**Background**

Canteens and group caterers serve stir-fried dishes by the hundred, but cooks who can work a large wok for a whole shift are hard to find. A specialist maker of kitchen machines wants a floor-standing automatic stir-fry station. It sells through dealers, who install and repair it on site with ordinary tools. It is a premium product: hygiene and uptime count for more than the last saving. About 300 a year are expected.

**Goals**

- Cook 5 kg batches from a stored recipe.
- Add up to four prepared solid ingredients, each up to 1.5 kg, at their own times.
- Dose five sauces, two cooking fats, starch slurry and water.
- Stop stirring for no more than 12 s per solid ingredient, so that nothing burns.
- Serve into a GN 1/1 pan 100 mm deep, then rinse the cooking vessel without help.
- Let one cook fill, start and clean it.

**Constraints**

- Width at most 1,150 mm. Depth at most 1,050 mm with doors shut, including connections and everything that moves.
- Height at most 1,650 mm at rest and 1,900 mm at work, under the kitchen's extraction canopy.
- Dry mass at most 280 kg. It must roll out for floor cleaning and lock in place.
- Supply 400 V three-phase with neutral, at most 12.6 kW. There is no gas.
- Cold water through G1/2; waste into a push-on hose of 32 mm bore.
- Splash-proof to IPX4, in steam, grease and daily washing.
- Surfaces that touch food must suit food and hot oil at 250 °C.
- An emergency stop must cut heat and motion.

---

**What the batch and the 12 seconds ask for**

1. **Bowl.** 5 kg of food must be thrown about without spilling. A bowl of 430 mm bore, 215 mm deep, with a 160 mm corner radius holds 25 l (8 l in the straight part, 17 l below).

2. **Pause for an ingredient.** The stirrer must clear the bowl, the food must fall, and the stirrer must return. Lifting 98° at 45°/s takes 2.2 s and tipping 135° at 72°/s takes 1.9 s. Both ways that is 8.1 s, which leaves 3.9 s for ramps and emptying.

**A bowl that stands still while it cooks**

3. **Wok or drum.** A turning drum mixes without a stirrer, but a probe and a safety thermostat could not rest on its wall. A still wok allows both, so I take the wok and pay for a stirrer.

4. **Heat.** Without gas, induction heats the steel itself. The wok is spun from 3 mm DC01 and blackened. The coil sits 8 mm away behind ceramic fibre. The generator takes 12 kW and leaves 0.6 kW for everything else.

5. **Two towers.** Hung from one side, an estimated 30 kg pot and its batch would twist the tower with 35 × 9.81 × 0.262 = 90 N·m. Between two towers each bearing carries about 170 N of that weight, and the right one also the 12 kg tilt drive. The trunnions are Ø40 with a 20 mm bore for the leads: coil power on the right, probe, limiter and blower on the left.

6. **Tilt.** At 110° the straight wall falls 20° and the dish runs out. At 150° a fixed jet reaches the middle of the floor. The whole batch at the rim asks 5 × 9.81 × 0.25 = 12 N·m, and the pot, even with all its mass at its foot, 30 × 9.81 × 0.247 = 73 N·m; the drive is rated at 100 N·m. Its size follows from the hollow 35 mm output that the leads need. A 500:1 ratio gives 36°/s at 3,000 rpm.

**Getting the stirrer out of the way**

7. **Swing or straight lift.** A straight lift would leave the head above the bowl, where the ingredients must fall. A swinging arm clears it. It leans 8° past upright, through a scallop in the splash wall, so a tipping box passes the paddle.

8. **Arm load.** The head is about 7 kg at 315 mm (22 N·m); motor, plate and cover add about 10. The lift drive gives 50 rated and 90 peak. The motor lies along the arm and drives the spindle through a 1:1 toothed belt. Standing on the spindle it would double the arm's height.

9. **Stirring head.** One scraper follows the wall while a paddle turns 57/23 = 2.48 times in its carrier for each orbit, so its track keeps shifting. At 45 N·m peak the scraper pushes 45 / 0.215 = 209 N at the wall. The belt then pulls 45 / 0.033 = 1,360 N, close to the gearhead's 1,500 N radial rating, so belt tension must be set with care: the slack side may keep only (1,500 − 1,360) / 2 = 70 N. Whether the belt then jumps teeth has to be worked out; if so, the pulleys must grow.

10. **Touching the wok.** The PTFE blade runs 0.5 mm off the cold wall. The 12 mm aluminium arm plate sags about as much under the head, so the blade floats 2 mm each way on silicone bushes. A silicone lip comes within 4 mm of the floor.

**Four ingredients, one pouring place**

11. **One tipper.** Four fixed tippers at 130 mm pitch would put the outer boxes' far sides 257 mm from the row's middle, outside the wok's 215 mm radius. A tray therefore brings each box to one tipper. The next box moves up in 1.3 s while stirring goes on.

12. **Loads.** Food and box ask about 1.8 × 9.81 × 0.205 = 3.6 N·m of a 10 N·m worm gearmotor, which locks itself. The tray's 60 N costs 60 × 0.015 = 0.9 N·m at the pinion; the stepper gives 1.2.

**Liquids, waste and fumes**

13. Eight peristaltic pumps keep liquids inside their hoses. Sauces stand behind the front doors, and starch is stirred by air. A trough under the wok falls to a gutter and a Ø32 drain. Three strainers carry the serving pan above the waste water.

14. A lift-out grease filter and a fan stand beside the wok. They catch only the near side's fumes; the canopy takes the rest.

**Electrics and hoses**

15. Drivers, generator and breakers share one plate in the right tower. Hoses rise in the left tower, apart from the mains. The stop button, wok limiter and coil cut-out open a safety relay, which drops the heat, servo, stirrer, tray, pump and tipper supplies.

**How the pieces are made at 300 a year**

- Casing, walls and brackets: 304 sheet, laser-cut and folded, so no tooling. Flanges must leave room for the punch.
- Frame: 30 mm square 304 tube, with legs of 80 × 120 mm, sawn square and welded.
- Wok and pot cone: spun, so they are round with generous radii.
- Arm cover and feeder tray: drawn, for watertight corners.
- Shafts, hubs and collars: turned 304. Arm plate, root block and head carrier: machined 6061-T6.
- Sun and planet gears: hobbed and hardened 42CrMo4.
- Ingredient boxes: moulded PP with draft; 1,200 a year justify a mould.
- Bought: servos, worm reducers, bearings, coil, generator, pumps, valves, linear guide, screen, castors.

**Assembly and service**

1. Weld frame, inner walls, basin and towers; fit the castors.
2. Fit collars, seals and flange bearings.
3. Lower the bench-built pot between the towers, push the trunnions out from inside, then fit blanket and wok.
4. Set in the bench-built arm, raised; bolt its shoulder and hang both drives.
5. Add feeder, hood, pumps, control plate, screen and harness.
6. Fit containers, panels and doors, and run a cycle.

The tilt and lift drives and the control plate are reached through two screwed side panels; the upper opening is 634 × 405 mm clear. Boxes, strainers and filter lift out without tools.

**Check against the brief**

The model that follows still lacks the heaters, guard, pan lid, 250 °C lip and bushes, and lower limiter setting asked for below; they and the buyer's answer on the boxes hold up its release.

- 5 kg batch: 25 l bowl; cooking result to be tested. The screen's computer is to store the recipes; its software isn't shown yet.
- Four solids of 1.5 kg: met down to 0.5 kg/l, missed for lighter food. Each box holds about 3 l, so leafy greens fill it sooner. Anything lighter than 1.5 / 3 = 0.5 kg/l misses the 1.5 kg. Question to the buyer: may it be split between two boxes, which takes another ingredient's place and a second pause and serves only down to 1.5 / 6 = 0.25 kg/l, or must boxes and tray grow?
- Nine liquids: missed for a fat that sets, which must be melted first; met for the others, with eight pumps and a water valve. A line heater of 24 × 0.25 = 6 W comes with each fat's pump, but nothing warms the containers and the rest of the hoses. Both containers and their hoses need thermostatic heaters. Their power, which must fit in the 0.6 kW, the time to melt a full container and a plug that parts when it is lifted out have to be worked out.
- Pause of 12 s: 8.1 s of motion; to be tested with ramps and sticky food.
- 100 mm pan: in place it stands 8 mm under the pot's sweep. With the pot upright it can't pass between the basin's front edge and the pot. It goes in before cooking and comes out after serving, front end raised, while the pot stands at its wash position, so lifting out a full pan is to be tested. Against scalds a GN 1/1 lid with a silicone seal comes with the station and goes on before the pan is tilted; at the wash position about 60 mm are free above the pan. Whether hands can press it shut under the hot wok without burns is to be tested. Safe serving is missed without a guard: in front of the wok and round its open left corner, wired to the safety relay, it must keep pot, arm, stirrer, tipper and jet still while hands are in there. How it opens for pan and spray gun, and clears the pot and the tipping box, has to be worked out; it may add depth.
- Self-rinsing: jet aimed at the floor's middle; to be tested.
- Width: met, about 1,025 of 1,150 mm over screw heads.
- Depth: about 940 mm without the guard, so met if that, and whatever the drain hose's bend takes beyond the tray's reach, add no more than 1,050 − 940 = 110 mm. The tray passes 75 mm behind the casing at one end of its travel, so the station can't stand against a wall.
- Height: met, 1,500 of 1,650 mm at rest and about 1,700 of 1,900 mm with the arm raised.
- Mass: estimated at 215 to 245 kg without guard and heaters; to be weighed with them. Filled, it comes to as much as 290 kg, so if only two castors bear, they average 145 kg, and the one on the heavier right side carries more; a rating of 150 kg would leave it only 5 kg. Each castor is therefore rated at 250 kg, or 250 / 290 = 86% of the whole. A right one would reach that only with the centre of mass about 850 mm from the left side, in the middle of the right tower.
- Rolling and locking: met, on four castors with brakes.
- One cook to fill, start and clean it: to be tested.
- Dealers' installation and repair with ordinary tools: to be tried on site.
- Power of 12.6 kW: the controller must hold the generator to what the other drives leave. At their peak the two servo drivers take up to 230 × 3 × (2.8 + 1.6) = 3,036 W, and the two supplies about (600 + 240) / 0.9 = 933 W. So before the lift or tilt drive starts, the generator must be cut to 12.6 − 4.0 = 8.6 kW. To be tested.
- Water and drain: met, with a G1/2 inlet and a Ø32 pipe end for the hose.
- IPX4: to be tested.
- Food surfaces: missed by the paddle's lip and the blade's bushes, as ordinary silicone lasts only to about 230 °C; they need a grade or material for 250 °C. The PTFE blade bears 260 °C, so the limiter's 280 °C must come down. The rest is to be tested for hot oil and migration.
- Emergency stop: provided; to be tested.
- Cost: not costed.

Weak spots to watch are belt tension, heat round the stirrer's driver, for which the right tower's cooling has to be worked out, and the arm root's two dowels, which may need fitting by hand in some machines unless one hole in the arm plate becomes a slot.

design.py (build123d, millimetres) builds the pieces and their assembly, and ends with product, the parts list, where each made piece names the folder of its shop programs. Its other words: bodies: what moves as one, the first standing still; joins: how the copies of a body hold; joints: a tree, each at 0 in the pose drawn; holds_by: the pair that keeps a setting, or hand, or load; stops: copies that meet at the end of a range; couples: gears, screws, belts and cables; followers: pushed along until they touch; cables: drawn only; order: each copy with the way it comes from, and how far; show: about six seconds of the product at work; comes_out: pulls right out; pushed: stays until it is moved on; in_place: wound, tied or threaded where it sits; carries: the load of its use; yearly: how many are made in a year; spec: the ratings, loads, sizes and flows of such a product; turn: leaves its place by turning; drives: what moves each axis; tools: tool points with their payload; unit: two parts of one bought reducer or screw. Part 1 of 5:

FILE: design.py
"""Automatic stir-fry station: a tilting induction wok with a lifting planetary stirrer and a four-box feeder.

x runs right from the left side, y back from the door faces, z up from the floor. Casing sheets keep the
machine's datum within their own plane, so that holes which must line up share one list.
"""

import functools
import math

from build123d import *


# ---------------------------------------------------------------- casing
WIDTH, DEPTH, HEIGHT = 1020, 850, 1500
Z_BASE, Z_FLOOR, Z_APRON, Z_DECK = 112, 152, 645, 800
X_LEFT, X_RIGHT = 175, 700  # the towers' inner faces
Y_TOWER, Z_SPLIT = 280, 1192  # left tower
Z_LINTEL, Z_KNEE, Y_CROWN, Z_TOP = 1013, 1040, 100, 1300  # right tower
STILE, STILE_DEPTH, LIP = 22, 14, 20
NOSE_R, PLINTH_R, HOOD_R = 8, 12, 20
SKIN, DECK_T, PLATE_T, SEAT_T = 1.2, 1.5, 8, 2
SEAM = 0.6
X_INNER, Y_INNER, X_BAY = WIDTH - SKIN, DEPTH - SKIN, X_RIGHT + SKIN
UPPER_PANEL = ((134, 812), (828, 1277))
LOWER_PANEL = ((288, 808), (158, 767))
UPPER_SCREWS = [(146, 1238), (473, 1265), (800, 1238), (146, 862), (473, 840), (800, 862)]
LOWER_SCREWS = [(y, z) for y in (312, 784) for z in (170, 755)] + [(300, 462), (796, 462)]
GRIPS, GRIP = [(356, 700), (740, 700)], (84, 84)
SEAT_OUT, SEAT_IN = 6, 22

# frame of square tube
TUBE, TUBE_R = 30, 3
Y_FRONT_POST, Y_REAR_POST, X_RIGHT_POST = 22, Y_INNER - TUBE, X_INNER - TUBE
Z_BASE_RAIL, Z_DECK_RAIL = Z_FLOOR - DECK_T - TUBE, Z_DECK - DECK_T - TUBE
Y_BASE_RAILS, X_TOWER_POST = (45, 770), X_LEFT - SKIN - TUBE
Y_DRIVE_POST, Z_TOWER_POST = 300, 1160
REAR_SCREWS = [(x + TUBE / 2, z) for x in (SKIN, X_BAY) for z in (200, 460, 720)]
LEG, CASTOR_H, FOOT_T, WHEEL_D, TRAIL = (80, 120), 66, 6, 50, 18
LEGS = [(x, y) for x in (SKIN + LEG[0] / 2, X_INNER - LEG[0] / 2) for y in (Y_BASE_RAILS[0] + LEG[1] / 2, Y_BASE_RAILS[1] + TUBE - LEG[1] / 2)]
CASTOR_HOLES = (46, 60)

# basin and inner walls
BASIN, BASIN_AT, Z_BASIN = (480, 720), ((X_LEFT + X_RIGHT) / 2, 430), 659
LEDGE, FALL, GUTTER = 20, 10, 44  # the floor falls from a ledge on each side to a gutter along its middle
STRAINER, STRAINER_YS = (464, 230, 14), [BASIN_AT[1] + k * 232 for k in (-1, 0, 1)]  # a pan 100 deep stands on them 10 under the rim's sweep
WASH_AT, WASH_RISE, WASH_TAIL = (BASIN_AT[0], 745), 44, 16  # the jet meets the middle of the wok's floor at the wash position
Y_BASIN = BASIN_AT[1] - BASIN[1] / 2
DRAIN_D, Y_DRAIN, Z_DRAIN, DRAIN_BEND, DRAIN_OUT = 32, 640, 260, 80, 40
Y_BOTTLE_WALL, Y_BAY_WALL, Z_JUG_SHELF = 330, 275, 373
RISER, HOOD_WAY, RISER_D = (80, 640), (64, 325), 74  # the hoses' way up through deck and hood floor
BOTTLE_WAY, HOSE_WAY, WIRE_WAY, WAY_D = (62, 615), (235, 632), (793, 605), 44
TANK_WAY, TUB_WAY, SMALL_WAY_D = (750, 235), (790, 200), 14
MAINS_AT, CABINET_FAN_AT, INLET_AT = (900, 250), (880, 640), (120, 182)
VENTS, VENT_BASE = [(810, 380), (880, 1120)], 3  # air comes in at these two, and the fan blows it out

# left tower and its fittings
FILTER = ((316, 696), (1256, 1478))
PLEAT, PLEAT_DEPTH, VALLEY, FILTER_SLOT = 106, 10, 28, (16, 188)
HOOD_NOTCH, HOOD_CORNER, Z_HOOD_FLOOR = (28, 10), 10, 1196
THIN, SILL, DRAWER_PLAY, GREASE_TRAY_H = 0.8, 1, 0.75, 16  # the filter's drawer drops behind the sill, and is lifted over it by its lip
X_FILTER, X_BAFFLE, X_DRAWER, Y_DUCT, Z_DUCT = X_LEFT - 8, X_LEFT - 30, X_LEFT - SKIN - 0.5, FILTER[0][0] - 4, FILTER[1][0] - SILL
DRAWER = ((FILTER[0][0] + DRAWER_PLAY, FILTER[0][1] - DRAWER_PLAY), (Z_DUCT, FILTER[1][1] - SILL - 0.5))
FAN_WAY = (92, 828)
HOOD_SCREW, COVER_SCREW = (152, 1180), (14, 1207)
HOOD_REAR_SCREWS, COVER_REAR_SCREWS = [HOOD_SCREW, (25, HOOD_SCREW[1])], [COVER_SCREW, (COVER_SCREW[0], 1450)]
TOWER_SCREWS = [(y, z) for y in (Y_TOWER + 12, DEPTH - 12) for z in (860, 1130)]
FUME_FAN_AT, FAN, FAN_HOLES, CARTRIDGE_T = (92, 1370), (120, 38), 105, 40
SPOUT_AT, SPOUT_D, SPOUT_FLANGE, SPOUT_RUN, SPOUT_BEND, SPOUT_DROP, SPOUT_END = (308, 1226), 22, (30, 2), 18, 44, 45, 8
SPOUT_ROLL, LINE_D, LINE_RING = 45, 4, 6.8  # the bend leans back, so that its nine lines squirt at the pot's middle from outside the rim's sweep
X_MANIFOLD, MANIFOLD_SCREW = X_LEFT - 43, (0, 26)
GUN_AT, TAP_AT, SADDLE_AT, SADDLE_HOLES = (107, Y_TOWER - 17, 1005), (58, 826), (62, 70), 40
AERIAL_AT = (135, 1251)

# console
CONSOLE = Plane((0, 0, Z_KNEE), x_dir=(1, 0, 0), z_dir=(0, -(Z_TOP - Z_KNEE), Y_CROWN))
SCREEN_AT, BEZEL, DISPLAY = ((X_RIGHT + WIDTH) / 2, 157), (287, 188), (246, 152)
SCREEN_BODY, SCREEN_HOLES = (258, 160), (240, 176)
STOP_AT, STOP_TRAVEL = (947, 30), 4

# doors
DOOR_GAP, DOOR_T, GLASS_T, BORDER, HANDLE = 2, 3, 4, 35, 35
KNUCKLE, LEAF, KNUCKLE_PITCH = 5, 20, 26
LOW_DOOR, TALL_DOOR = (300.5, Z_APRON - Z_FLOOR - 2 * DOOR_GAP), (255, Z_LINTEL - Z_FLOOR - 2 * DOOR_GAP)
Y_HINGE, X_HINGES = -0.5, (STILE + KNUCKLE / 2, X_RIGHT - KNUCKLE / 2, X_INNER - KNUCKLE / 2)
CATCHES, TOP_CATCH, CATCH_HOLES = [(275, 14), (447, 14)], (800, 14), 32  # the tall door's catch hangs under the lintel, out of the tub's way

# ---------------------------------------------------------------- A1: the pot, about its tilt axis
POT = (BASIN_AT[0], 450, 1067)
SHELL_R, RIM_R, BAND_R, FOOT_R = 242, 250, 220, 122
RIM, WAIST, BAND, FOOT = 109, -68, -114, -247
SHELL_T, RING_T = 1.5, 4
WOK_R, WOK_T, WOK_FLAT, WOK_DEPTH = 215, 3, 55, 215
GASKET_T, GASKET_W, THICK_WASHER = 2.5, 6, (5.3, 15, 2)  # washers under the wok centre its gasket and stop the squeeze at a fifth
SHELL_TOP = RIM - WOK_T - THICK_WASHER[2] - RING_T
WOK_ARC = WOK_R - WOK_FLAT
WOK_CENTRE = RIM - WOK_DEPTH + WOK_ARC  # height of the bowl's centre of curvature
BLANKET = 8  # it fills the gap over which the coil couples to the wok
COIL_T, FORMER_T, FERRITE = 10, 4, (12, 5, 24)  # a ferrite bar's width and thickness, and their count
Z_WINDING, WAIST_BORE = -86, 218  # the winding ends 14 under the waist ring, behind ferrite, and the ring is open but for four lugs
Z_JACKET, LIMITER_ANGLE, PROBE_TURN = 40, 25, 60  # the blanket runs on past the trunnions as a jacket
RIM_BOLTS, CONE_BOLTS, COIL_BOLTS = (234, 8, 22.5), (233, 12, 22.5), (206, 4, 45)  # radius, count, first angle
CHUTE, CHUTE_RISE, CHUTE_TURN, CHUTE_T = (213, 227, 257, 54), 30, 212, 1.5  # the radii of its lip, foot and end, and its width
Z_POT_DECK, STUBS, STUB, BLOWER, BLOWER_HOLES = -203, [(54, 35), (-54, 35)], (80, 2, 32), (80, 38), 71.5  # air in and out; diameter, wall and length
HUB_D, HUB_OUT, COLLAR_D, COLLAR_T, COLLAR_STEP = 119, 252, 148, 7, (136, 4.5)
HUB_IN, HUB_PILOT, HUB_WEB, FLANGE_D, FLANGE_T = 222, 110, 13, 78, 8
HUB_WAY, SHELL_GAP = HUB_D + 0.4, 0.4
HUB_BOLTS, COLLAR_BOLTS = (31, 4, 45), (42, 3, 90)
TRUNNION_D, TRUNNION_BORE, SPIGOT_D, LEAD_WAY, LEAD_BUSH = 40, 20, 60, 206, (28, 12)
BEARING_BOLTS, BEARING_FOOT, CENTRING = 102, 15, (106.4, 3)  # the housing's centring recess
SPIGOT_ROOM = 0.5  # the collar's spigot ends short of the centring ring's face, so that the housing seats on its plate

# worm drives of A1 and A2
X_PLATE = X_BAY + PLATE_T
LIFT_AT, LIFT_UP, PARK = (765, 1234), 98, 160  # the arm rises only with the scraper parked at the left rear, where it swings away from the wall
SCALLOP = (130, 60)  # in the splash wall: the raised arm leans back through it, so that a tipping box passes the paddle's lip
TILT = dict(x=775, half=86, deep=119, thick=112, centres=75, bore=35, key=(10, 8, 63), bolts=(57.5, 4, 45), tail=130, ratio=500, way=1, motor=150, marks=(0, 110, 150))
LIFT = dict(x=740, half=60, deep=84, thick=84, centres=50, bore=25, key=(8, 7, 50), bolts=(42.5, 4, 45), tail=-125, ratio=400, way=-1, motor=125, marks=(0, LIFT_UP))
ARM_T, SLEEVE_OUT, CAM_T, CAM_WALL, SENSOR_GAP, SENSOR_PLATE_T, PRESTAGE = 5, 4, 8, 7, 16, 4, 66
SERVO, SERVO_PILOT, SERVO_BOLTS, SERVO_SHAFT = 60, 50, (35, 4, 45), 14  # 60 mm servo face
STAY_D, TORQUE_BUSH = 19, (8, 22, 10)  # rubber, so that the tilt reducer follows its trunnion
SHOULDER_D, SHOULDER_BOLTS, LIFT_D, LIFT_BORE = 89, (37.5, 4, 45), 30, 14

# ---------------------------------------------------------------- A2 to A4: the arm, about the spindle on top of its plate
ARM = (POT[0], POT[1], 1204)
Y_PIVOT, Z_PIVOT = LIFT_AT[0] - ARM[1], LIFT_AT[1] - ARM[2]
ARM_NOSE, ARM_HALF, ARM_TAIL, ARM_CORNER, BEAM_T = 42, 67, 372, 36, 12
COVER_H, COVER_SKIRT, COVER_T, COVER_GAP, COVER_GASKET = 108, 14, 1.2, 2.3, 3
COVER_NOTCH, PLUG_T, SQUEEZE, SLEEVE_D = 44, 10, 0.3, 35  # a silicone plug fills the notch round the shaft's sleeve
COVER_ROUND = (175, 40, 44)  # how far nose, flanks and tail draw in at the crown
LUG_Y, LUG = (120, 272), (14, 20, 4)
ROOT_X, ROOT, ROOT_HOLES, DOWEL = (-2, 54), 60, (36, 44), (5, 20)
BELT_RUN, PULLEY_D, PULLEY_FLANGE, PULLEY_TEETH, BELT_Z, GEARHEAD_SHAFT = 232, 64.8, 70, 26, (6, 27), 16
Z_GEARHEAD, MOTOR_PLATE_T, MOTOR_POSTS = 38, 4, [(x, BELT_RUN + y) for x in (-43, 43) for y in (-20, 20)]
MODULE, SUN_TEETH, PLANET_TEETH, PINION_TEETH, BACKLASH = 1.5, 57, 23, 20, 0.1
ORBIT = MODULE * (SUN_TEETH + PLANET_TEETH) / 2
LID_T, SUN_PILOT, SUN_BOLTS, GEAR_Z, SPINDLE_D, SPINDLE_WAY = 2, 50, (32, 4, 45), (-46, -30), 20, 38
SPINDLE_BEARINGS, PLANET_BEARINGS = (-48, -18), (-80, -65)
SUN_RECESS = 6.2  # deeper than the sun gear's pilot reaches, so that its screws clamp the lid
PULLEY_BOSS, PULLEY_NOSE = 32, (25, 1)  # only the nose bears on the bearing's inner ring
CARRIER_D, CARRIER_Z = 168, (-90, -56, -15)  # underside, floor and rim
RETAINER_T, RETAINER_HOLES = 2, [(0, -23), (0, 23)]
PADDLE_HOLES, PADDLE_T, PADDLE_D = (-112, -128), 5, 18
PADDLE_BAR, LIP_HALF, LIP_GAP, LIP_T, LIP_KEYS = (-206, -190), 78, 4, (3, 9), range(-60, 61, 30)  # its silicone lip: fin and sleeve
HUB_CAP, CAP_RING, SEAL_WASHER = (38, 6), (29, 2), (6.7, 11, 1)
SCRAPER_HOLES, SCRAPER_T, SCRAPER_FOOT, STRUT = [(32, 36), (60, 36)], 10, (22, 76), (50, 86)
BLADE_ANGLES, BLADE_T, BLADE_HOLE, BLADE_GAP, BLADE_W = (0, 32, 64), 5, 18, 0.5, 36
BLADE_SLEEVE = (9, BLADE_T + 0.3, 24, 2)  # shank and flange; on its three silicone bushes the blade gives 2 each way, to follow the wok and to grow with heat
Z_BOWL = POT[2] + WOK_CENTRE - ARM[2]
FLAG_R, BRIDGE_POSTS = 22, [(x, 52) for x in (-12, 12)]
FLAG_SHANK, FLAG_HEAD, FLAG_SLOT = (5, 8), (11, 2.7), (1.2, 1.3)  # DIN 921

# ---------------------------------------------------------------- A5 and A6: the feeder
BOX_PITCH, Y_STATION, BOX_X = 130, 465, 915
BOX_YS = [Y_STATION + k * BOX_PITCH for k in (-1, 0, 1, 2)]
Y_TRAY = sum(BOX_YS) / len(BOX_YS)
FEED, LOADING = (-2 * BOX_PITCH, BOX_PITCH), -BOX_PITCH / 2  # at half a pitch the claws stand between two lugs, and all four boxes lift out
BOX_FOOT, BOX_MOUTH, BOX_H, BOX_WALL, BOX_BAND, BOX_RIM, GATE_D, GATE_TRIM = (-83, 83, 50), (-115, 92, 59), 167, 2, 18, 3, 3.5, 2  # left, right, half width
LUG_X, LUG_FOOT, LUG_HALF, LUG_RIBS, RIB_PITCH = -129, 50, 33, (-13, 13), 11.4
LUG_LEAD, LUG_FREE, TONGUE, FINGER = 9, 18, (19.5, 15, 4), 15  # a tongue's half width at root and tip, and its height
BOX_KEY, GRID_KEY = (-65, 12, 45), (-68, 6)  # a groove in the box's left wall and its key in the window: back, half width and height
Z_TRAY, TRAY_T, TRAY, TRAY_FLARE, TRAY_R = Z_TOP + 16, 2, (178, 516, 27), 15, 20
Z_BOX = Z_TRAY + TRAY_T
SLIDER, SLIDER_HOLES, SLIDER_YS = (60, 74), (45, 35), (-BOX_PITCH / 2, BOX_PITCH / 2)
RAIL_LENGTH, RAIL_ROWS, RAIL_PITCH = FEED[1] - FEED[0] + BOX_PITCH + SLIDER[1], 23, 40
BUFFER_D, BUFFER_H, FEEDER_T = 15, 11, 4
RACK, RACK_X, RACK_HOLES = (15, 444, 12), 868, [y - Y_TRAY for y in BOX_YS]
PINION_AT = (RACK_X + MODULE - MODULE * PINION_TEETH / 2, Y_STATION)
STEPPER_HOLES, STEPPER_PILOT, STEPPER_FLAT, FEED_HOME_AT = 47.14, (38.1, 1.5), 3.5, (956, 780)  # NEMA 23 face
PINION_WAY, PINION_COLLAR, PILOT_RING, TOP_GLANDS = 38.5, (48, 3), (34, 2), [(790, 606), (800, Y_STATION)]
TIP_AT, TIP_D, CHEEK_Y, CHEEK_T = (710, 1338), 12, 20, 4
HEEL = (72, -22)  # the tipper lies with it on an adjusting screw, which takes out its gear's backlash
REST_AT = (TIP_AT[0] + HEEL[0], Y_STATION + CHEEK_Y + CHEEK_T / 2)
READER_Z, READER_D = 60, 72
WINDOW_PLAY, CLAW_PLAY = (0.6, 4.4), 1.5  # a box's play across and along the tray, and its lug's all round in the claws
BLOCK_T, BLOCK_HOLES, TIP_MOTOR_Y, TIP_MOTOR_HOLES = 16, (34, 52), 84, [(24, -29), (24, 29)]
BLOCK_YS = [Y_STATION + s * (CHEEK_Y + CHEEK_T + 0.5 + BLOCK_T / 2) for s in (-1, 1)]

# ---------------------------------------------------------------- containers, pumps and electrics
BOTTLES = [(x, 115) for x in (146, 285, 424, 563)] + [(424, 252)]
JUG_AT, TUB_AT, TANK_AT = (876, 128), (862, 128), (880, 115)
SAUCE_PUMPS, PUMP_HOLES = [(x, 620) for x in (150, 275, 390, 480, 590)], 56
STARCH_PUMP, OIL_PUMPS, OIL_PUMP_HOLES = (870, 965), [(950, 655), (950, 452)], (96, 134)
AIR_PUMP, DIFFUSER_AT, DIFFUSER = (950, 965), (875, 105), (170, 16, 10)  # bubbles keep the starch from settling
CONTROL, CONTROL_T = ((322, 772), (195, 735)), 2
CONTROL_STAYS = [(y, z) for y in (336, 758) for z in (209, 721)]
X_CONTROL = LIFT["x"] - ARM_T - PLATE_T + CONTROL_T
UNITS = {  # middle (y, z) on the control plate, and width, height, depth
    "Generator": ((497, 318), (290, 190, 150)),
    "Drive supply": ((712, 335), (100, 190, 42)),
    "Tilt driver": ((376, 640), (45, 140, 130)),
    "Lift driver": ((431, 640), (45, 140, 130)),
    "Stir driver": ((482, 640), (36, 120, 80)),
    "Feed driver": ((526, 640), (32, 112, 70)),
}
DIN_AT, DIN_LENGTH, DIN_HOLES = (547, 490), 420, (-200, 200)
DIN_UNITS = {  # place along the rail, and width, height, depth
    "Logic supply": (-160, (60, 110, 110)),
    "Fuse terminal": (-122, (10, 58, 50)),
    "Safety relay": (-103, (22.5, 100, 110)),
    "Contactor": (-65, (45, 85, 92)),
    "Branch breaker": (-10, (54, 85, 72)),
    "Breaker": (62, (72, 85, 72)),
    "Terminals": (135, (62, 56, 46)),
}
BOARD, BOARD_AT, BOARD_T, BOARD_R, STANDOFF = (170, 120), (652, 640), 1.6, 3, 10
BOARD_HOLES = [(x, s * y) for x, y in ((-80, 55), (0, 27), (80, 55)) for s in (-1, 1)]

PITCH = {3: 0.5, 4: 0.7, 5: 0.8, 6: 1, 8: 1.25, 10: 1.5}
CLEAR = {3: 3.4, 4: 4.5, 5: 5.5, 6: 6.6, 8: 9, 10: 11}
CLINCH_HOLE, RIVET_HOLE, SHEET_PILOT, GLAND_WAY, BLIND = 5.4, 6, 3.3, 12.3, 15  # BLIND: a blind thread's depth
RUN, TIGHT, SENSING = 0.04, 0.015, 1  # a slip fit's play, a bearing seat's interference, and the gap that a sensor is set to
TOP, SIDE, FRONT = Plane.XY, Plane.YZ, Plane.XZ  # FRONT's normal points to -y
CUT, ALL = Mode.SUBTRACT, (-2000, 2000)
UP, DOWN, LEFT, RIGHT, FORE, BACK = (0, 0, 1), (0, 0, -1), (-1, 0, 0), (1, 0, 0), (0, -1, 0), (0, 1, 0)


# ================================================================ sketches and features
def polar(r, angle):
    return r * math.cos(math.radians(angle)), r * math.sin(math.radians(angle))


def circle_of(r, count, first=0, about=(0, 0)):
    return shifted([polar(r, first + k * 360 / count) for k in range(count)], about)


def corners(a, b=None, about=(0, 0)):
    return shifted([(s * a / 2, t * (b or a) / 2) for s in (-1, 1) for t in (-1, 1)], about)


def pair(a, about=(0, 0)):
    return shifted([(-a / 2, 0), (a / 2, 0)], about)


def shifted(spots, by):
    return [(u + by[0], v + by[1]) for u, v in spots]


def span(middle, size):
    return middle - size / 2, middle + size / 2


def grown(limits, by):
    return limits[0] - by, limits[1] + by


def outline(points):
    """A sketch through corners (u, v), or (u, v, radius) where they are rounded."""
    ends, edges = [], []
    for k, point in enumerate(points):
        p, before, after = (Vector(q[0], q[1]) for q in (point, points[k - 1], points[(k + 1) % len(points)]))
        if len(point) < 3 or not point[2]:
            ends.append((p, p))
            continue
        a, b = (before - p).normalized(), (after - p).normalized()
        half = math.acos(a.dot(b)) / 2
        reach = point[2] / math.tan(half)
        ends.append((p + a * reach, p + b * reach))
        edges.append(Edge.make_three_point_arc(ends[-1][0], p + (a + b).normalized() * (point[2] / math.sin(half) - point[2]), ends[-1][1]))
    edges += [Edge.make_line(ends[k - 1][1], ends[k][0]) for k in range(len(ends)) if (ends[k - 1][1] - ends[k][0]).length > 1e-6]
    return Face(Wire.combine(edges)[0])


def rectangle(u, v, r=0):
    return outline([(u[0], v[0], r), (u[1], v[0], r), (u[1], v[1], r), (u[0], v[1], r)])


def rounding(corner, inward, r):
    """What a radius takes off a square corner; inward gives the signs of the way into the metal."""
    (u, v), (s, t) = corner, inward
    return outline([(u - s, v - t), (u + s * (r + 1), v - t), (u + s * (r + 1), v), (u, v, r), (u, v + t * (r + 1)), (u - s, v + t * (r + 1))])


def strip(path, t):
    """The section of folded sheet. The metal lies left of the path; a corner's third number is its inside radius, t if left off."""
    near, far = [], []
    for k, point in enumerate(path):
        p = Vector(point[0], point[1])
        ways = [(Vector(b[0], b[1]) - Vector(a[0], a[1])).normalized() for a, b in zip(path[max(k - 1, 0):k + 1], path[max(k - 1, 0) + 1:k + 2])]
        first, last = ways[0], ways[-1]
        q = p + Vector(-first.Y - last.Y, first.X + last.X) * (t / (1 + first.dot(last)))
        r = point[2] if len(point) > 2 else t
        radii = (0, 0) if len(ways) == 1 else (r + t, r) if first.cross(last).Z > 0 else (r, r + t)
        near.append((p.X, p.Y, radii[0]))
        far.append((q.X, q.Y, radii[1]))
    return outline(near + far[::-1])


def prism(plane, sketch, limits, mode=Mode.ADD):
    extrude(plane.offset(min(limits)) * sketch, abs(limits[1] - limits[0]), dir=plane.z_dir, mode=mode)


def block(x, y, z, mode=Mode.ADD):
    with Locations((min(x), min(y), min(z))):
        Box(*(abs(b - a) for a, b in (x, y, z)), align=Align.MIN, mode=mode)


def rods(plane, spots, d, limits, mode=Mode.ADD):
    with Locations(*[plane.location * Pos(u, v, sum(limits) / 2) for u, v in spots]):
        Cylinder(d / 2, abs(limits[1] - limits[0]), mode=mode)


def holes(plane, spots, d, limits=ALL):
    rods(plane, spots, d, limits, CUT)


def tapped(plane, spots, d, mouth, depth):
    """Blind threads from mouth, depth along the plane's normal, over three pitches of drilled hole."""
    holes(plane, spots, d, (mouth, mouth + depth))
    holes(plane, spots, d - PITCH[d], (mouth, mouth + depth + math.copysign(3 * PITCH[d], depth)))


def countersunk(plane, spots, d, mouth, way):
    """Through holes for ISO 10642 heads; way is the side of mouth on which the head's air lies."""
    holes(plane, spots, CLEAR[d])
    depth = (2.24 * d - CLEAR[d]) / 2
    with Locations(*[plane.location * Pos(u, v, mouth - way * depth / 2) for u, v in spots]):
        Cone(*(CLEAR[d] / 2, 1.12 * d)[::way], depth, mode=CUT)


def turned(profile, plane=TOP, mode=Mode.ADD):
    """Revolves a half section, given as (radius, height) corners or as a sketch, about the plane's normal."""
    sketch = outline(profile) if isinstance(profile, list) else profile
    revolve(plane.location * (FRONT * sketch), Axis(plane.origin, plane.z_dir), mode=mode)


def keyseat(d, key, z, angle=0):
    """A round-ended seat for a DIN 6885 key (width, height, length) in a shaft along Z, its middle at z."""
    face = Plane((*polar(d / 2, angle), z), x_dir=UP, z_dir=(*polar(1, angle), 0))
    prism(face, rectangle(span(0, key[2]), span(0, key[0]), key[0] / 2), (-key_depth(key), 1), CUT)


def key_depth(key):
    return {5: 3, 6: 3.5, 8: 4, 10: 5}[key[0]]


def keyway_top(d, key):
    return d / 2 - key_depth(key) + key[1] + 0.3


def keyed_bore(d, key, limits=ALL):
    holes(TOP, [(0, 0)], d, limits)
    block((0, keyway_top(d, key)), span(0, key[0]), limits, CUT)


def gear_outline(teeth):
    """Involute teeth of 20 degrees, the first on +X."""
    pitch_r = MODULE * teeth / 2
    base, tip, root = pitch_r * math.cos(math.radians(20)), pitch_r + MODULE, pitch_r - 1.25 * MODULE
    involute = lambda r: math.degrees(math.tan(a := math.acos(min(base / r, 1))) - a)
    half = lambda r: 90 / teeth - math.degrees(BACKLASH / 2 / pitch_r) + involute(pitch_r) - involute(r)
    start, edges = max(base, root), []
    for k in range(teeth):
        point = lambda r, side, k=k: Vector(*polar(r, k * 360 / teeth + side * half(r)))
        for side in (-1, 1):
            edges.append(Edge.make_three_point_arc(*(point(r, side) for r in (start, (start + tip) / 2, tip))))
            if start > root:
                edges.append(Edge.make_line(point(root, side), point(start, side)))
        edges += [Edge.make_line(point(tip, -1), point(tip, 1)), Edge.make_line(point(root, 1), point(root, -1, k + 1))]
    return Face(Wire.combine(edges)[0])


def grille(about):
    """Finger-safe round vents over a 120 fan."""
    return [about] + [spot for ring in (1, 2, 3, 4) for spot in circle_of(13 * ring, 6 * ring, 0, about)]


# ================================================================ frame
def square_tube(length, wall=1.5, size=(TUBE, TUBE)):
    """Box section along Z, from its corner."""
    prism(TOP, rectangle((0, size[0]), (0, size[1]), max(TUBE_R, wall + 1)), (0, length))
    prism(TOP, rectangle((wall, size[0] - wall), (wall, size[1] - wall), max(TUBE_R, wall + 1) - wall), ALL, CUT)


def make_tube(length, wall=1.5):
    with BuildPart() as tube:
        square_tube(length, wall)
    return tube.part


def make_side_rail():
    return make_tube(Y_INNER - Y_FRONT_POST)


def make_long_rail():
    return make_tube(X_RIGHT - SKIN - TUBE)


def make_short_rail():
    return make_tube(X_RIGHT_POST - X_RIGHT - TUBE)


def make_tower_rail():
    return make_tube(Y_REAR_POST - Y_FRONT_POST - TUBE)


def make_post():
    return make_tube(Z_DECK_RAIL - Z_FLOOR)


def make_rear_post():
    with BuildPart() as post:
        square_tube(Z_DECK_RAIL - Z_FLOOR, 2)
        holes(FRONT, [(TUBE / 2, z - Z_FLOOR) for _, z in REAR_SCREWS[:3]], RIVET_HOLE, (-TUBE, -TUBE / 2))
    return post.part


def make_tower_post():
    return make_tube(Z_TOWER_POST - Z_DECK, 3)


def make_drive_post():
    return make_tube(Z_TOP - SKIN - Z_DECK_RAIL - TUBE, 3)


def make_leg():
    with BuildPart() as leg:
        square_tube(Z_BASE_RAIL - CASTOR_H - FOOT_T, 2, LEG)
    return leg.part


def make_foot_plate():
    with BuildPart() as plate:
        prism(TOP, rectangle(span(0, LEG[0]), span(0, LEG[1]), TUBE_R), (0, FOOT_T))
        holes(TOP, corners(*CASTOR_HOLES), 6)
    return plate.part


# ================================================================ cabinet
def make_floor_pan():
    with BuildPart() as floor:
        prism(SIDE, strip([(Y_INNER, Z_FLOOR), (0, Z_FLOOR), (0, Z_BASE, PLINTH_R - DECK_T), (28, Z_BASE)], DECK_T), (SKIN, X_INNER))
        holes(TOP, [spot for at in CATCHES for spot in pair(CATCH_HOLES, at)] + VALVE_SCREWS, SHEET_PILOT, span(Z_FLOOR, 10))
    return floor.part


def stile_relief(z_limits):
    """Ends a stile's flanges at two heights, with a relief past the bend."""
    for z, way in zip(z_limits, (-1, 1)):
        block((-1, 2 * STILE), (-1, 3 * SKIN), (z, z + way * SKIN), CUT)


def make_left_side():
    stile = (Z_FLOOR + SEAM, Z_APRON - SEAM)
    with BuildPart() as side:
        prism(SIDE, outline([(0, Z_BASE, PLINTH_R), (Y_INNER, Z_BASE), (Y_INNER, Z_DECK), (0, Z_DECK, NOSE_R)]), (0, SKIN))
        block((0, SKIN), (0, 10), stile, CUT)
        prism(TOP, strip([(0, 10), (0, 0), (STILE, 0), (STILE, STILE_DEPTH)], SKIN), stile)
        stile_relief(stile)
    return side.part


def tower_outline(bottom):
    return outline([(0, bottom), (Y_INNER, bottom), (Y_INNER, Z_TOP), (Y_CROWN, Z_TOP, 2 * SKIN), (0, Z_KNEE, 2 * SKIN)])


def make_partition():
    stile = (Z_FLOOR, Z_LINTEL - SEAM)
    with BuildPart() as wall:
        prism(SIDE, tower_outline(Z_FLOOR), (0, SKIN))
        block((0, SKIN), (0, 10), stile, CUT)
        prism(TOP, strip([(0, 10), (0, 0), (STILE + 2, 0), (STILE + 2, STILE_DEPTH)], SKIN), stile)
        stile_relief(stile)
        holes(SIDE, [POT[1:], LIFT_AT], SPIGOT_D + 0.5)
        holes(SIDE, circle_of(*COLLAR_BOLTS, POT[1:]), CLEAR[4])
        holes(SIDE, circle_of(*SHOULDER_BOLTS, LIFT_AT), CLEAR[6])
        holes(SIDE, [HOSE_WAY, WIRE_WAY], WAY_D)
        holes(SIDE, [AERIAL_AT], CLEAR[6])
    return wall.part


def make_lower_side():
    with BuildPart() as side:
        prism(SIDE, outline([(0, Z_BASE, PLINTH_R), (Y_INNER, Z_BASE), (Y_INNER, Z_DECK - SEAM), (0, Z_DECK - SEAM)]), (0, SKIN))
        prism(SIDE, rectangle(*LOWER_PANEL, 2), ALL, CUT)
    return side.part


def make_upper_side():
    with BuildPart() as side:
        prism(SIDE, tower_outline(Z_DECK), (0, SKIN))
        prism(SIDE, rectangle(*UPPER_PANEL, 2), ALL, CUT)
    return side.part


def make_seat(opening, screws):
    """The frame behind a service opening, with holes for clinch nuts"""
    with BuildPart() as seat:
        prism(SIDE, rectangle(grown(opening[0], SEAT_OUT), (opening[1][0] - SEAT_OUT + 1, opening[1][1] + (SEAT_OUT if opening is UPPER_PANEL else 1)), 2), (-SEAT_T, 0))
        prism(SIDE, rectangle(*(grown(limits, -SEAT_IN) for limits in opening), 2), ALL, CUT)
        holes(SIDE, screws, CLINCH_HOLE)
    return seat.part


def make_upper_seat():
    return make_seat(UPPER_PANEL, UPPER_SCREWS)


def make_lower_seat():
    return make_seat(LOWER_PANEL, LOWER_SCREWS)


def make_upper_panel():
    with BuildPart() as panel:
        prism(SIDE, rectangle(*(grown(limits, -1) for limits in UPPER_PANEL), 2), (0, SKIN))
        holes(SIDE, UPPER_SCREWS, CLEAR[4])
    return panel.part


def make_lower_panel():
    with BuildPart() as panel:
        prism(SIDE, rectangle(*(grown(limits, -1) for limits in LOWER_PANEL), 2), (0, SKIN))
        holes(SIDE, LOWER_SCREWS, CLEAR[4])
        for y, z in GRIPS:
            prism(SIDE, rectangle(span(y, GRIP[0]), span(z, GRIP[1]), 2), ALL, CUT)
    return panel.part


TOP_CATCH_SCREWS = pair(CATCH_HOLES, TOP_CATCH)


def make_console():
    with BuildPart() as console:
        prism(SIDE, strip([(DEPTH, Z_TOP), (Y_CROWN, Z_TOP), (0, Z_KNEE), (0, Z_LINTEL), (LIP, Z_LINTEL)], SKIN), (X_BAY, X_INNER))
        prism(CONSOLE, rectangle(*(span(m, size + 2) for m, size in zip(SCREEN_AT, SCREEN_BODY)), 3), (-3, 1), CUT)
        holes(CONSOLE, corners(*SCREEN_HOLES, SCREEN_AT), CLEAR[3], (-3, 1))
        holes(CONSOLE, [STOP_AT], 22.3, (-3, 1))
        holes(TOP, TOP_CATCH_SCREWS, SHEET_PILOT, span(Z_LINTEL, 6))
        top = span(Z_TOP, 6)
        holes(TOP, FEEDER_SCREWS + corners(STEPPER_HOLES, about=PINION_AT), CLEAR[4], top)
        holes(TOP, [FEED_HOME_AT], CLEAR[8], top)
        holes(TOP, [REST_AT], CLEAR[6], top)
        holes(TOP, [PINION_AT], PINION_WAY, top)
        holes(TOP, TOP_GLANDS, GLAND_WAY, top)
    return console.part


def make_deck():
    with BuildPart() as deck:
        prism(SIDE, strip([(DEPTH, Z_DECK), (0, Z_DECK, NOSE_R - DECK_T), (0, Z_APRON), (LIP, Z_APRON)], DECK_T), (SKIN, X_RIGHT))
        prism(TOP, rectangle(*(span(m, size - 12) for m, size in zip(BASIN_AT, BASIN)), 10), span(Z_DECK, 10), CUT)
        holes(TOP, [RISER], RISER_D, span(Z_DECK, 10))
        holes(TOP, pair(SADDLE_HOLES, SADDLE_AT), SHEET_PILOT, span(Z_DECK, 10))
    return deck.part


def basin_section():
    """The trough's outside, from the middle of its gutter."""
    half = [(GUTTER / 2, 0), (BASIN[0] / 2 - LEDGE, FALL), (BASIN[0] / 2, FALL), (BASIN[0] / 2, Z_DECK - DECK_T - Z_BASIN)]
    return [(-x, z) for x, z in half[::-1]] + half


def make_basin():
    """A trough, closed by two end plates that are seam-welded all round"""
    with BuildPart() as basin:
        prism(FRONT, strip(basin_section(), DECK_T), span(0, BASIN[1] - 2 * DECK_T))
        holes(TOP, [(0, Y_DRAIN - BASIN_AT[1])], DRAIN_D - 3)
    return basin.part


def make_basin_end(nozzles=()):
    with BuildPart() as end:
        prism(FRONT, outline(basin_section()), (-DECK_T, 0))
        for x, z in nozzles:
            holes(FRONT, [(x - BASIN_AT[0], z - Z_BASIN)], 21.5)
    return end.part


def make_basin_front():
    return make_basin_end([WASH_AT])


def make_basin_back():
    return make_basin_end()


def make_strainer():
    """Three lie on the basin's ledges: they hold scraps back, and carry the serving pan above the waste water"""
    a, b, h = STRAINER[0] / 2, STRAINER[1] / 2, STRAINER[2]
    with BuildPart() as strainer:
        prism(SIDE, strip([(b, 0), (b, h), (-b, h), (-b, 0)], SKIN), (-a, a))
        with BuildSketch():
            with GridLocations(22, 68, 19, 3):
                SlotOverall(56, 7, rotation=90)
        extrude(amount=2 * h, mode=CUT)
    return strainer.part


def bent_tube(start, heading, toward, first, radius, angle, last, d, wall):
    """A straight, one bend and a straight."""
    start, heading, toward = Vector(start), Vector(heading), Vector(toward)
    on_arc = lambda a: start + heading * (first + polar(radius, a)[1]) + toward * (radius - polar(radius, a)[0])
    onward = heading * polar(1, angle)[0] + toward * polar(1, angle)[1]
    path = Wire([Edge.make_line(start, on_arc(0)), Edge.make_three_point_arc(on_arc(0), on_arc(angle / 2), on_arc(angle)), Edge.make_line(on_arc(angle), on_arc(angle) + onward * last)])
    mouth = Plane(start, z_dir=heading)
    sweep(Face(Wire.make_circle(d / 2, mouth), [Wire.make_circle(d / 2 - wall, mouth)]), path)


DRAIN = dict(start=(0, 0, 0), heading=DOWN, toward=BACK, first=Z_BASIN - Z_DRAIN - DRAIN_BEND, radius=DRAIN_BEND, angle=90, last=DEPTH + DRAIN_OUT - Y_DRAIN - DRAIN_BEND, d=DRAIN_D, wall=1.5)
SPOUT = dict(start=(-25, 0, 0), heading=RIGHT, toward=(0, *polar(1, SPOUT_ROLL - 90)), first=25 + SPOUT_RUN, radius=SPOUT_BEND, angle=SPOUT_DROP, last=SPOUT_END, d=SPOUT_D, wall=1.5)
LINES = [(0, 0)] + circle_of(LINE_RING, 8)


def make_drain():
    """Its end takes a 32 mm push-on drain hose"""
    with BuildPart() as pipe:
        bent_tube(**DRAIN)
    return pipe.part


def make_spout():
    with BuildPart() as spout:
        bent_tube(**SPOUT)
    return spout.part


def make_spout_flange():
    with BuildPart() as flange:
        rods(TOP, [(0, 0)], SPOUT_FLANGE[0], (0, SPOUT_FLANGE[1]))
        holes(TOP, [(0, 0)], SPOUT_D + 0.2)
    return flange.part


def across_spout(angle, onward=0):
    """A place across the spout, so far round its bend and straight on from there."""
    heading, toward, (c, s) = Vector(SPOUT["heading"]), Vector(SPOUT["toward"]), polar(1, angle)
    way = heading * c + toward * s
    return Plane(heading * (SPOUT_RUN + SPOUT_BEND * s) + toward * (SPOUT_BEND * (1 - c)) + way * onward, x_dir=heading.cross(toward), z_dir=way).location


def make_nozzle_plate():
    """Closes the spout and aims its lines"""
    with BuildPart() as plate:
        rods(TOP, [(0, 0)], SPOUT_D, (0, SKIN))
        holes(TOP, LINES, LINE_D)
    return plate.part


def pump_holes(spots, fixings, motor_d):
    holes(FRONT, spots, motor_d + 2)
    holes(FRONT, [hole for spot in spots for hole in shifted(fixings, spot)], CLEAR[4])


def make_bottle_wall():
    with BuildPart() as wall:
        prism(SIDE, strip([(18, Z_BASIN - 4), (0, Z_BASIN - 4), (0, Z_FLOOR)], SKIN), (SKIN, X_RIGHT))
        pump_holes(SAUCE_PUMPS, pair(PUMP_HOLES), 37)
        holes(FRONT, [BOTTLE_WAY], WAY_D)
    return wall.part


def make_bay_wall():
    """The wall behind jug and tub, folded over as the starch tank's shelf."""
    shelf = Z_DECK_RAIL + TUBE + SKIN
    with BuildPart() as wall:
        prism(SIDE, strip([(Y_BAY_WALL + SKIN, Z_FLOOR), (Y_BAY_WALL + SKIN, shelf), (Y_FRONT_POST, shelf)], SKIN), (X_BAY, X_INNER))
        for x in (X_BAY, X_RIGHT_POST):
            block(grown((x, x + TUBE), 0.5), span(Y_BAY_WALL, 6), (Z_DECK_RAIL - 0.5, Z_TOP), CUT)
        pump_holes(OIL_PUMPS, corners(*OIL_PUMP_HOLES), 57)
        holes(TOP, [TANK_WAY], SMALL_WAY_D)
    return wall.part


Y_TANK_WALL = Y_BAY_WALL - 8


def make_tank_wall():
    with BuildPart() as wall:
        prism(SIDE, strip([(Y_TANK_WALL + SKIN, Z_DECK_RAIL + TUBE + SKIN), (Y_TANK_WALL + SKIN, Z_LINTEL + 2 * SKIN), (8, Z_LINTEL + 2 * SKIN)], SKIN), (X_BAY, X_INNER - SEAT_T))
        pump_holes([STARCH_PUMP, AIR_PUMP], pair(PUMP_HOLES), 37)
        holes(TOP, TOP_CATCH_SCREWS, CLEAR[5])
    return wall.part


def make_jug_shelf():
    with BuildPart() as shelf:
        prism(SIDE, strip([(Y_BAY_WALL, 0), (Y_FRONT_POST - 2, 0), (Y_FRONT_POST - 2, -16)], DECK_T), (X_BAY + TUBE, X_RIGHT_POST))
        holes(TOP, [TUB_WAY], SMALL_WAY_D)
    return shelf.part


GUIDE_EYE = (18, 68, -38)


def make_hose_guide():
    """Hangs under the tank's shelf and holds the oil hose over the jug."""
    with BuildPart() as guide:
        prism(SIDE, strip([(0, 0), (0, GUIDE_EYE[2]), (90, GUIDE_EYE[2])], SKIN), (0, 96))
        holes(TOP, [GUIDE_EYE[:2]], SMALL_WAY_D)
    return guide.part


X_REAR_SEAM = X_BAY + TUBE


def make_rear_panel():
    with BuildPart() as panel:
        prism(FRONT, rectangle((0, X_REAR_SEAM - 5), (Z_BASE, Z_DECK - 2), 2), (-SKIN, 0))
        holes(FRONT, REAR_SCREWS, CLEAR[4])
        holes(FRONT, [(POT[0], Z_DRAIN)], DRAIN_D + 3)
        holes(FRONT, [INLET_AT], 28)
    return panel.part

VENT_SCREWS = [hole for at in VENTS for hole in corners(FAN_HOLES, about=at)]


def make_rear_wall():
    with BuildPart() as wall:
        x, z = X_REAR_SEAM - 4, Z_DECK - 1
        prism(FRONT, outline([(x, Z_BASE), (WIDTH, Z_BASE), (WIDTH, Z_TOP - SKIN), (X_RIGHT, Z_TOP - SKIN), (X_RIGHT, z), (x, z)]), (-SKIN, 0))
        holes(FRONT, [MAINS_AT], 25.3)
        holes(FRONT, [hole for at in [CABINET_FAN_AT] + VENTS for hole in grille(at)], 10)
        holes(FRONT, VENT_SCREWS, CLINCH_HOLE)
        holes(FRONT, corners(FAN_HOLES, about=CABINET_FAN_AT), CLEAR[4])
    return wall.part


def make_splash_wall():
    with BuildPart() as wall:
        prism(FRONT, rectangle((X_LEFT, X_RIGHT), (Z_DECK, Z_TOP)), (-SKIN, 0))
        prism(FRONT, rectangle(span(ARM[0], SCALLOP[0]), span(Z_TOP, 2 * SCALLOP[1]), 20), ALL, CUT)
    return wall.part


# ================================================================ left tower
def make_left_tower():
    with BuildPart() as tower:
        prism(TOP, strip([(SKIN, Y_TOWER + 22), (SKIN, Y_TOWER), (X_LEFT, Y_TOWER), (X_LEFT, DEPTH), (SKIN, DEPTH), (SKIN, DEPTH - 22)], SKIN), (Z_DECK, Z_SPLIT - SEAM))
        block((0, 3 * SKIN + 1), ALL, (Z_TOWER_POST, Z_SPLIT), CUT)
        holes(SIDE, [POT[1:]], SPIGOT_D + 0.5)
        holes(SIDE, circle_of(*COLLAR_BOLTS, POT[1:]), CLEAR[4])
        holes(SIDE, TOWER_SCREWS, CLINCH_HOLE, (0, 10))
        holes(FRONT, [HOOD_SCREW], CLEAR[4])
        holes(FRONT, HOOD_REAR_SCREWS[1:], CLEAR[4], span(-DEPTH, 10))
        holes(FRONT, [TAP_AT], 21.5, span(-Y_TOWER, 10))
    return tower.part


def make_tower_cover():
    with BuildPart() as cover:
        prism(SIDE, rectangle((Y_TOWER, DEPTH), (Z_DECK + SEAM, Z_SPLIT - SEAM), 2), (0, SKIN))
        holes(SIDE, TOWER_SCREWS, CLEAR[4])
    return cover.part


def make_hood():
    with BuildPart() as hood:
        prism(SIDE, strip([(DEPTH, Z_SPLIT), (DEPTH, HEIGHT, HOOD_R - SKIN), (Y_TOWER, HEIGHT), (Y_TOWER, Z_SPLIT)], SKIN), (0, X_LEFT - SKIN))
        block((0, HOOD_NOTCH[0]), (0, DEPTH - HOOD_R - 2), (HEIGHT - HOOD_NOTCH[1], HEIGHT), CUT)
        block((0, HOOD_NOTCH[0]), (DEPTH - 2 * HOOD_R, DEPTH), (HEIGHT - HOOD_R - 2, HEIGHT), CUT)
        top = HEIGHT - HOOD_NOTCH[1]
        prism(FRONT, rounding((0, top), (1, -1), HOOD_CORNER), span(-Y_TOWER, 10), CUT)
        holes(FRONT, [COVER_SCREW], CLEAR[4])
        rear = span(-DEPTH, 10)
        holes(FRONT, COVER_REAR_SCREWS[1:] + corners(FAN_HOLES, about=FUME_FAN_AT), CLEAR[4], rear)
        holes(FRONT, grille(FUME_FAN_AT), 10, rear)
    return hood.part


def make_hood_wall():
    with BuildPart() as wall:
        prism(SIDE, outline([(Y_TOWER, Z_SPLIT), (DEPTH, Z_SPLIT), (DEPTH, HEIGHT, HOOD_R), (Y_TOWER, HEIGHT, 2 * SKIN)]), (-SKIN, 0))
        prism(SIDE, rectangle(*FILTER, 1), ALL, CUT)
        holes(SIDE, [SPOUT_AT], SPOUT_D + 0.2)
    return wall.part


def make_hood_floor():
    with BuildPart() as floor:
        low = HOOD_SCREW[1] - 10
        prism(SIDE, strip([(Y_INNER, low), (Y_INNER, Z_HOOD_FLOOR), (Y_TOWER + SKIN, Z_HOOD_FLOOR), (Y_TOWER + SKIN, low)], SKIN), (5, X_LEFT - SKIN - 0.2))
        block((X_LEFT - 5, X_LEFT), (0, Y_TOWER + 5), ALL, CUT)
        block((X_LEFT - 5, X_LEFT), (DEPTH - 5, DEPTH), ALL, CUT)
        holes(FRONT, [HOOD_SCREW], CLINCH_HOLE)
        holes(FRONT, HOOD_REAR_SCREWS[1:], CLINCH_HOLE, span(-DEPTH, 10))
        holes(TOP, [HOOD_WAY], RISER_D)
    return floor.part


def make_hood_cover():
    top, y = HEIGHT - HOOD_NOTCH[1], (Y_TOWER + SKIN, Y_INNER)
    with BuildPart() as cover:
        prism(TOP, strip([(24, y[1]), (0, y[1]), (0, y[0]), (24, y[0])], SKIN), (Z_HOOD_FLOOR + 1, top - 12))
        prism(FRONT, strip([(HOOD_NOTCH[0], top), (0, top, HOOD_CORNER - SKIN), (0, Z_SPLIT)], SKIN), (-y[0] - 3 * SKIN, -y[1] + 3 * SKIN))
        prism(FRONT, outline([(3 * SKIN, top - 13), (24, top - 13), (24, top), (3 * SKIN, top, 6)]), (-y[1], SKIN - y[1]))
        holes(FRONT, [COVER_SCREW], CLINCH_HOLE)
        holes(FRONT, COVER_REAR_SCREWS[1:], CLINCH_HOLE, span(-DEPTH, 10))
    return cover.part


def make_duct():
    """Floor and left wall of the closed way from filter to fan, which shuts the hoses out of the fumes"""
    x, top = HOOD_NOTCH[0], HEIGHT - SKIN
    with BuildPart() as duct:
        prism(FRONT, strip([(x, top), (x, Z_DUCT - THIN), (X_LEFT - SKIN, Z_DUCT - THIN)], THIN), (-Y_DUCT, -Y_INNER))
        prism(SIDE, rectangle((Y_TOWER + 3 * SKIN, Y_DUCT), (top - 2 * HOOD_NOTCH[1], top)), (x, x + THIN))
        prism(SIDE, rounding((Y_INNER, top), (-1, -1), HOOD_R - SKIN), ALL, CUT)
        holes(TOP, [FAN_WAY], GLAND_WAY)
    return duct.part


def make_duct_end():
    with BuildPart() as end:
        prism(FRONT, outline([(HOOD_NOTCH[0] + THIN, Z_DUCT, 2 * THIN), (X_LEFT - SKIN, Z_DUCT), (X_LEFT - SKIN, HEIGHT - SKIN), (HOOD_NOTCH[0] + THIN, HEIGHT - SKIN)]), (-THIN, 0))
    return end.part


X_DRAWER_BACK, Y_DRAWER, Z_SHEETS = HOOD_NOTCH[0] + THIN + 0.5, grown(DRAWER[0], -THIN), Z_DUCT + THIN + 2  # grease runs back under the two sheets


def make_grease_tray():
    """The drawer's floor, which holds 0.8 l, with the lip that it is pulled out by"""
    top = Z_DUCT + GREASE_TRAY_H
    with BuildPart() as tray:
        prism(FRONT, strip([(X_DRAWER_BACK, top), (X_DRAWER_BACK, Z_DUCT), (X_DRAWER, Z_DUCT), (X_DRAWER, top - THIN), (X_LEFT + 10, top - THIN)], THIN), (-Y_DRAWER[0], -Y_DRAWER[1]))
    return tray.part


def make_drawer_side():
    low, rim, top, back = Z_DUCT, Z_DUCT + GREASE_TRAY_H, DRAWER[1][1], X_BAFFLE - 2
    with BuildPart() as side:
        prism(FRONT, outline([(X_DRAWER_BACK, low, 2), (X_DRAWER, low, 1), (X_DRAWER, low + 2), (X_LEFT, low + 2), (X_LEFT, top), (back, top, 2), (back, rim, 2), (X_DRAWER_BACK, rim)]), (-THIN, 0))
    return side.part


def filter_slots(steps):
    for k in steps:
        prism(SIDE, rectangle(span(sum(FILTER[0]) / 2 + k * PLEAT, FILTER_SLOT[0]), span((Z_DUCT + GREASE_TRAY_H + DRAWER[1][1]) / 2, FILTER_SLOT[1]), FILTER_SLOT[0] / 2), ALL, CUT)


def make_grease_filter():
    """The pleated front sheet, slotted in its valleys."""
    path = [(0, Y_DRAWER[0])]
    for y in (sum(FILTER[0]) / 2 + k * PLEAT for k in (-1, 0, 1)):
        path += [(0, y - VALLEY / 2 - PLEAT_DEPTH), (-PLEAT_DEPTH, y - VALLEY / 2), (-PLEAT_DEPTH, y + VALLEY / 2), (0, y + VALLEY / 2 + PLEAT_DEPTH)]
    with BuildPart() as pleats:
        prism(TOP, strip(path + [(0, Y_DRAWER[1])], THIN), (Z_SHEETS, DRAWER[1][1] - THIN))
        filter_slots((-1, 0, 1))
    return pleats.part


def make_filter_baffle():
    """Slotted half a pleat aside, so that the fumes turn twice and no flame passes; its top is the drawer's roof"""
    with BuildPart() as baffle:
        prism(FRONT, strip([(X_LEFT, DRAWER[1][1]), (X_BAFFLE, DRAWER[1][1]), (X_BAFFLE, Z_SHEETS)], THIN), (-Y_DRAWER[0], -Y_DRAWER[1]))
        filter_slots((-1.5, -0.5, 0.5, 1.5))
    return baffle.part


def make_gun_holder():
    """A spring clip, a little closer than the gun's barrel."""
    jaw = [(14, -15), (11.4, -9, 3.2), (12.6, -3, 3.2), (12.6, 17, 3.2)]
    with BuildPart() as holder:
        prism(TOP, strip(jaw + [(-x, *rest) for x, *rest in jaw[::-1]], 0.8), (-37, 0))
    return holder.part


# ================================================================ doors, each about its hinge at half height
def make_door_frame(size):
    with BuildPart() as frame:
        prism(FRONT, rectangle((KNUCKLE / 2 + 0.5, size[0]), span(0, size[1]), 1), span(0, DOOR_T))
        prism(FRONT, rectangle((BORDER + 1, size[0] - BORDER + 1), span(0, size[1] - 2 * BORDER), 1), ALL, CUT)
    return frame.part


def make_low_door():
    return make_door_frame(LOW_DOOR)


def make_tall_door():
    return make_door_frame(TALL_DOOR)


# A finger pull: its mouth is 21 wide, and the fingers hook 10 behind a lip, in a room 15 deep.
HANDLE_SECTION = [(-16, 2), (0, 2), (0, 0), (2, 0), (2, 17), (HANDLE - 2, 17), (HANDLE - 2, 2), (23, 2), (23, 0), (HANDLE, 0), (HANDLE, 19), (0, 19), (0, 4), (-16, 4)]


def make_handle(length):
    with BuildPart() as handle:
        prism(TOP, outline(HANDLE_SECTION), span(0, length))
    return handle.part


def make_low_handle():
    return make_handle(LOW_DOOR[1])


def make_tall_handle():
    return make_handle(TALL_DOOR[1])


def make_pane(size):
    with BuildPart() as pane:
        block((BORDER - 11, size[0] - BORDER + 13), (DOOR_T / 2, DOOR_T / 2 + GLASS_T), span(0, size[1] - 2 * BORDER + 24))
    return pane.part


def make_hinge_leaf(length, moving):
    """One leaf of a piano hinge; the fixed one carries the pin."""
    count = round(length / KNUCKLE_PITCH) * 2 + 1
    step, r = length / count, KNUCKLE / 2
    with BuildPart() as leaf:
        with BuildSketch(*[TOP.offset(k * step - length / 2 + 0.2) for k in range(moving, count, 2)]):
            Circle(r)
            with Locations((2, r - 0.5) if moving else (0.5 - r, 2)):
                Rectangle(*(4, 1)[::1 if moving else -1])
            if moving:
                Circle(1.3, mode=CUT)
        extrude(amount=step - 0.4)
        if moving:
            block((r + 0.5, LEAF), (r - 1, r), span(0, length))
        else:
            block((-r, 1 - r), (r + 0.5, LEAF), span(0, length))
            rods(TOP, [(0, 0)], 2.5, span(0, length))
    return leaf.part


# ================================================================ the pot, about its tilt axis
def make_pot_shell():
    with BuildPart() as shell:
        rods(TOP, [(0, 0)], 2 * SHELL_R, (WAIST, SHELL_TOP))
        holes(TOP, [(0, 0)], 2 * (SHELL_R - SHELL_T))
        holes(SIDE, [(0, 0)], HUB_WAY)
        block(span(0, SHELL_GAP), (0, RIM_R), ALL, CUT)  # the welded seam, at the back
    return shell.part


def make_rim_ring():
    with BuildPart() as ring:
        rods(TOP, [(0, 0)], 2 * RIM_R, (0, RING_T))
        holes(TOP, [(0, 0)], 2 * HUB_IN + 2)
        holes(TOP, circle_of(*RIM_BOLTS), 4)
    return ring.part


def make_wok_gasket():
    """Narrow, so that eight M4 screws can squeeze it, and on the rim, far from the coil's heat"""
    bore = 2 * RIM_BOLTS[0] + THICK_WASHER[1] + 1
    with BuildPart() as gasket:
        rods(TOP, [(0, 0)], bore + 2 * GASKET_W, (0, GASKET_T))
        holes(TOP, [(0, 0)], bore)
    return gasket.part


def make_waist_ring():
    with BuildPart() as ring:
        rods(TOP, [(0, 0)], 2 * SHELL_R + 4, (-RING_T, 0))
        holes(TOP, [(0, 0)], 2 * WAIST_BORE)
        for k in range(COIL_BOLTS[1]):
            prism(Plane(Rot(0, 0, COIL_BOLTS[2] + k * 360 / COIL_BOLTS[1])), rectangle((COIL_BOLTS[0] - 7, SHELL_R - 10), span(0, 24), 6), (-RING_T, 0))
        holes(TOP, circle_of(*CONE_BOLTS) + circle_of(*COIL_BOLTS), 4)
    return ring.part


def make_cheek():
    """Carries a hub between the two rings"""
    with BuildPart() as cheek:
        prism(SIDE, rectangle(span(0, 140), (WAIST, SHELL_TOP), 2), (0, RING_T))
        holes(SIDE, [(0, 0)], HUB_PILOT + 0.3)
    return cheek.part


def make_hub():
    """Along Z, from its inner face. Both hubs are welded in on one mandrel, and seal-welded to the shell."""
    length = HUB_OUT - HUB_IN
    seat, r = length - HUB_WEB, FLANGE_D / 2
    with BuildPart() as hub:
        turned([(r + 0.5, 0), (HUB_PILOT / 2 - 0.5, 0), (HUB_PILOT / 2, 0.5), (HUB_PILOT / 2, RING_T), (HUB_D / 2, RING_T), (HUB_D / 2, length - 1.5), (HUB_D / 2 - 1.5, length),
                (TRUNNION_D / 2 + 0.5, length), (TRUNNION_D / 2 + 0.5, seat), (r, seat), (r, 0.5)])
        holes(TOP, circle_of(*HUB_BOLTS), 8)
    return hub.part


def make_collar():
    """Along Z, from the tower's wall; it holds a 40 x 52 x 7 lip seal, and its spigot reaches through the plate to centre the bearing."""
    end, r, (step, low) = SPIGOT_ROOM - SKIN - PLATE_T - CENTRING[1], (SPIGOT_D - RUN) / 2, COLLAR_STEP
    with BuildPart() as collar:
        turned([(21, end), (r - 0.5, end), (r, end + 0.5), (r, 0), (COLLAR_D / 2, 0), (COLLAR_D / 2, low - 0.5), (COLLAR_D / 2 - 0.5, low), (step / 2, low), (step / 2, COLLAR_T - 1), (step / 2 - 1, COLLAR_T),
                (26.5, COLLAR_T), (26, COLLAR_T - 0.5), (26, -0.5), (21, -0.5)])
        holes(TOP, circle_of(*COLLAR_BOLTS), 4)
    return collar.part


def make_centring_ring():
    """Between the collar's spigot and the bearing's recess: it sets the trunnion in the middle of its seal"""
    return make_sleeve(CENTRING[0] - RUN, SPIGOT_D, CENTRING[1])


X_FLANGE = HUB_OUT - HUB_WEB  # from the pot's middle to the trunnions' seats


def trunnion_flange():
    r, (seat, deep) = FLANGE_D / 2 - RUN / 2, LEAD_BUSH
    return [(TRUNNION_BORE / 2, deep - FLANGE_T), (seat / 2, deep - FLANGE_T), (seat / 2, 0.5 - FLANGE_T), (seat / 2 + 0.5, -FLANGE_T), (r - 0.5, -FLANGE_T), (r, -FLANGE_T + 0.5), (r, -0.5), (r - 0.5, 0), (TRUNNION_D / 2, 0)]


def make_lead_bush():
    """A bell mouth, from the trunnion's end inward, over which the leads turn down"""
    r, length, bore = LEAD_BUSH[0] / 2 + 0.04, LEAD_BUSH[1], TRUNNION_BORE / 2 - 1
    with BuildPart() as bush:
        turned([(r - 1, 0), (r, 0), (r, length - 0.5), (r - 0.5, length), (bore, length), (bore, 8), (bore + 1.5, 3)])
    return bush.part
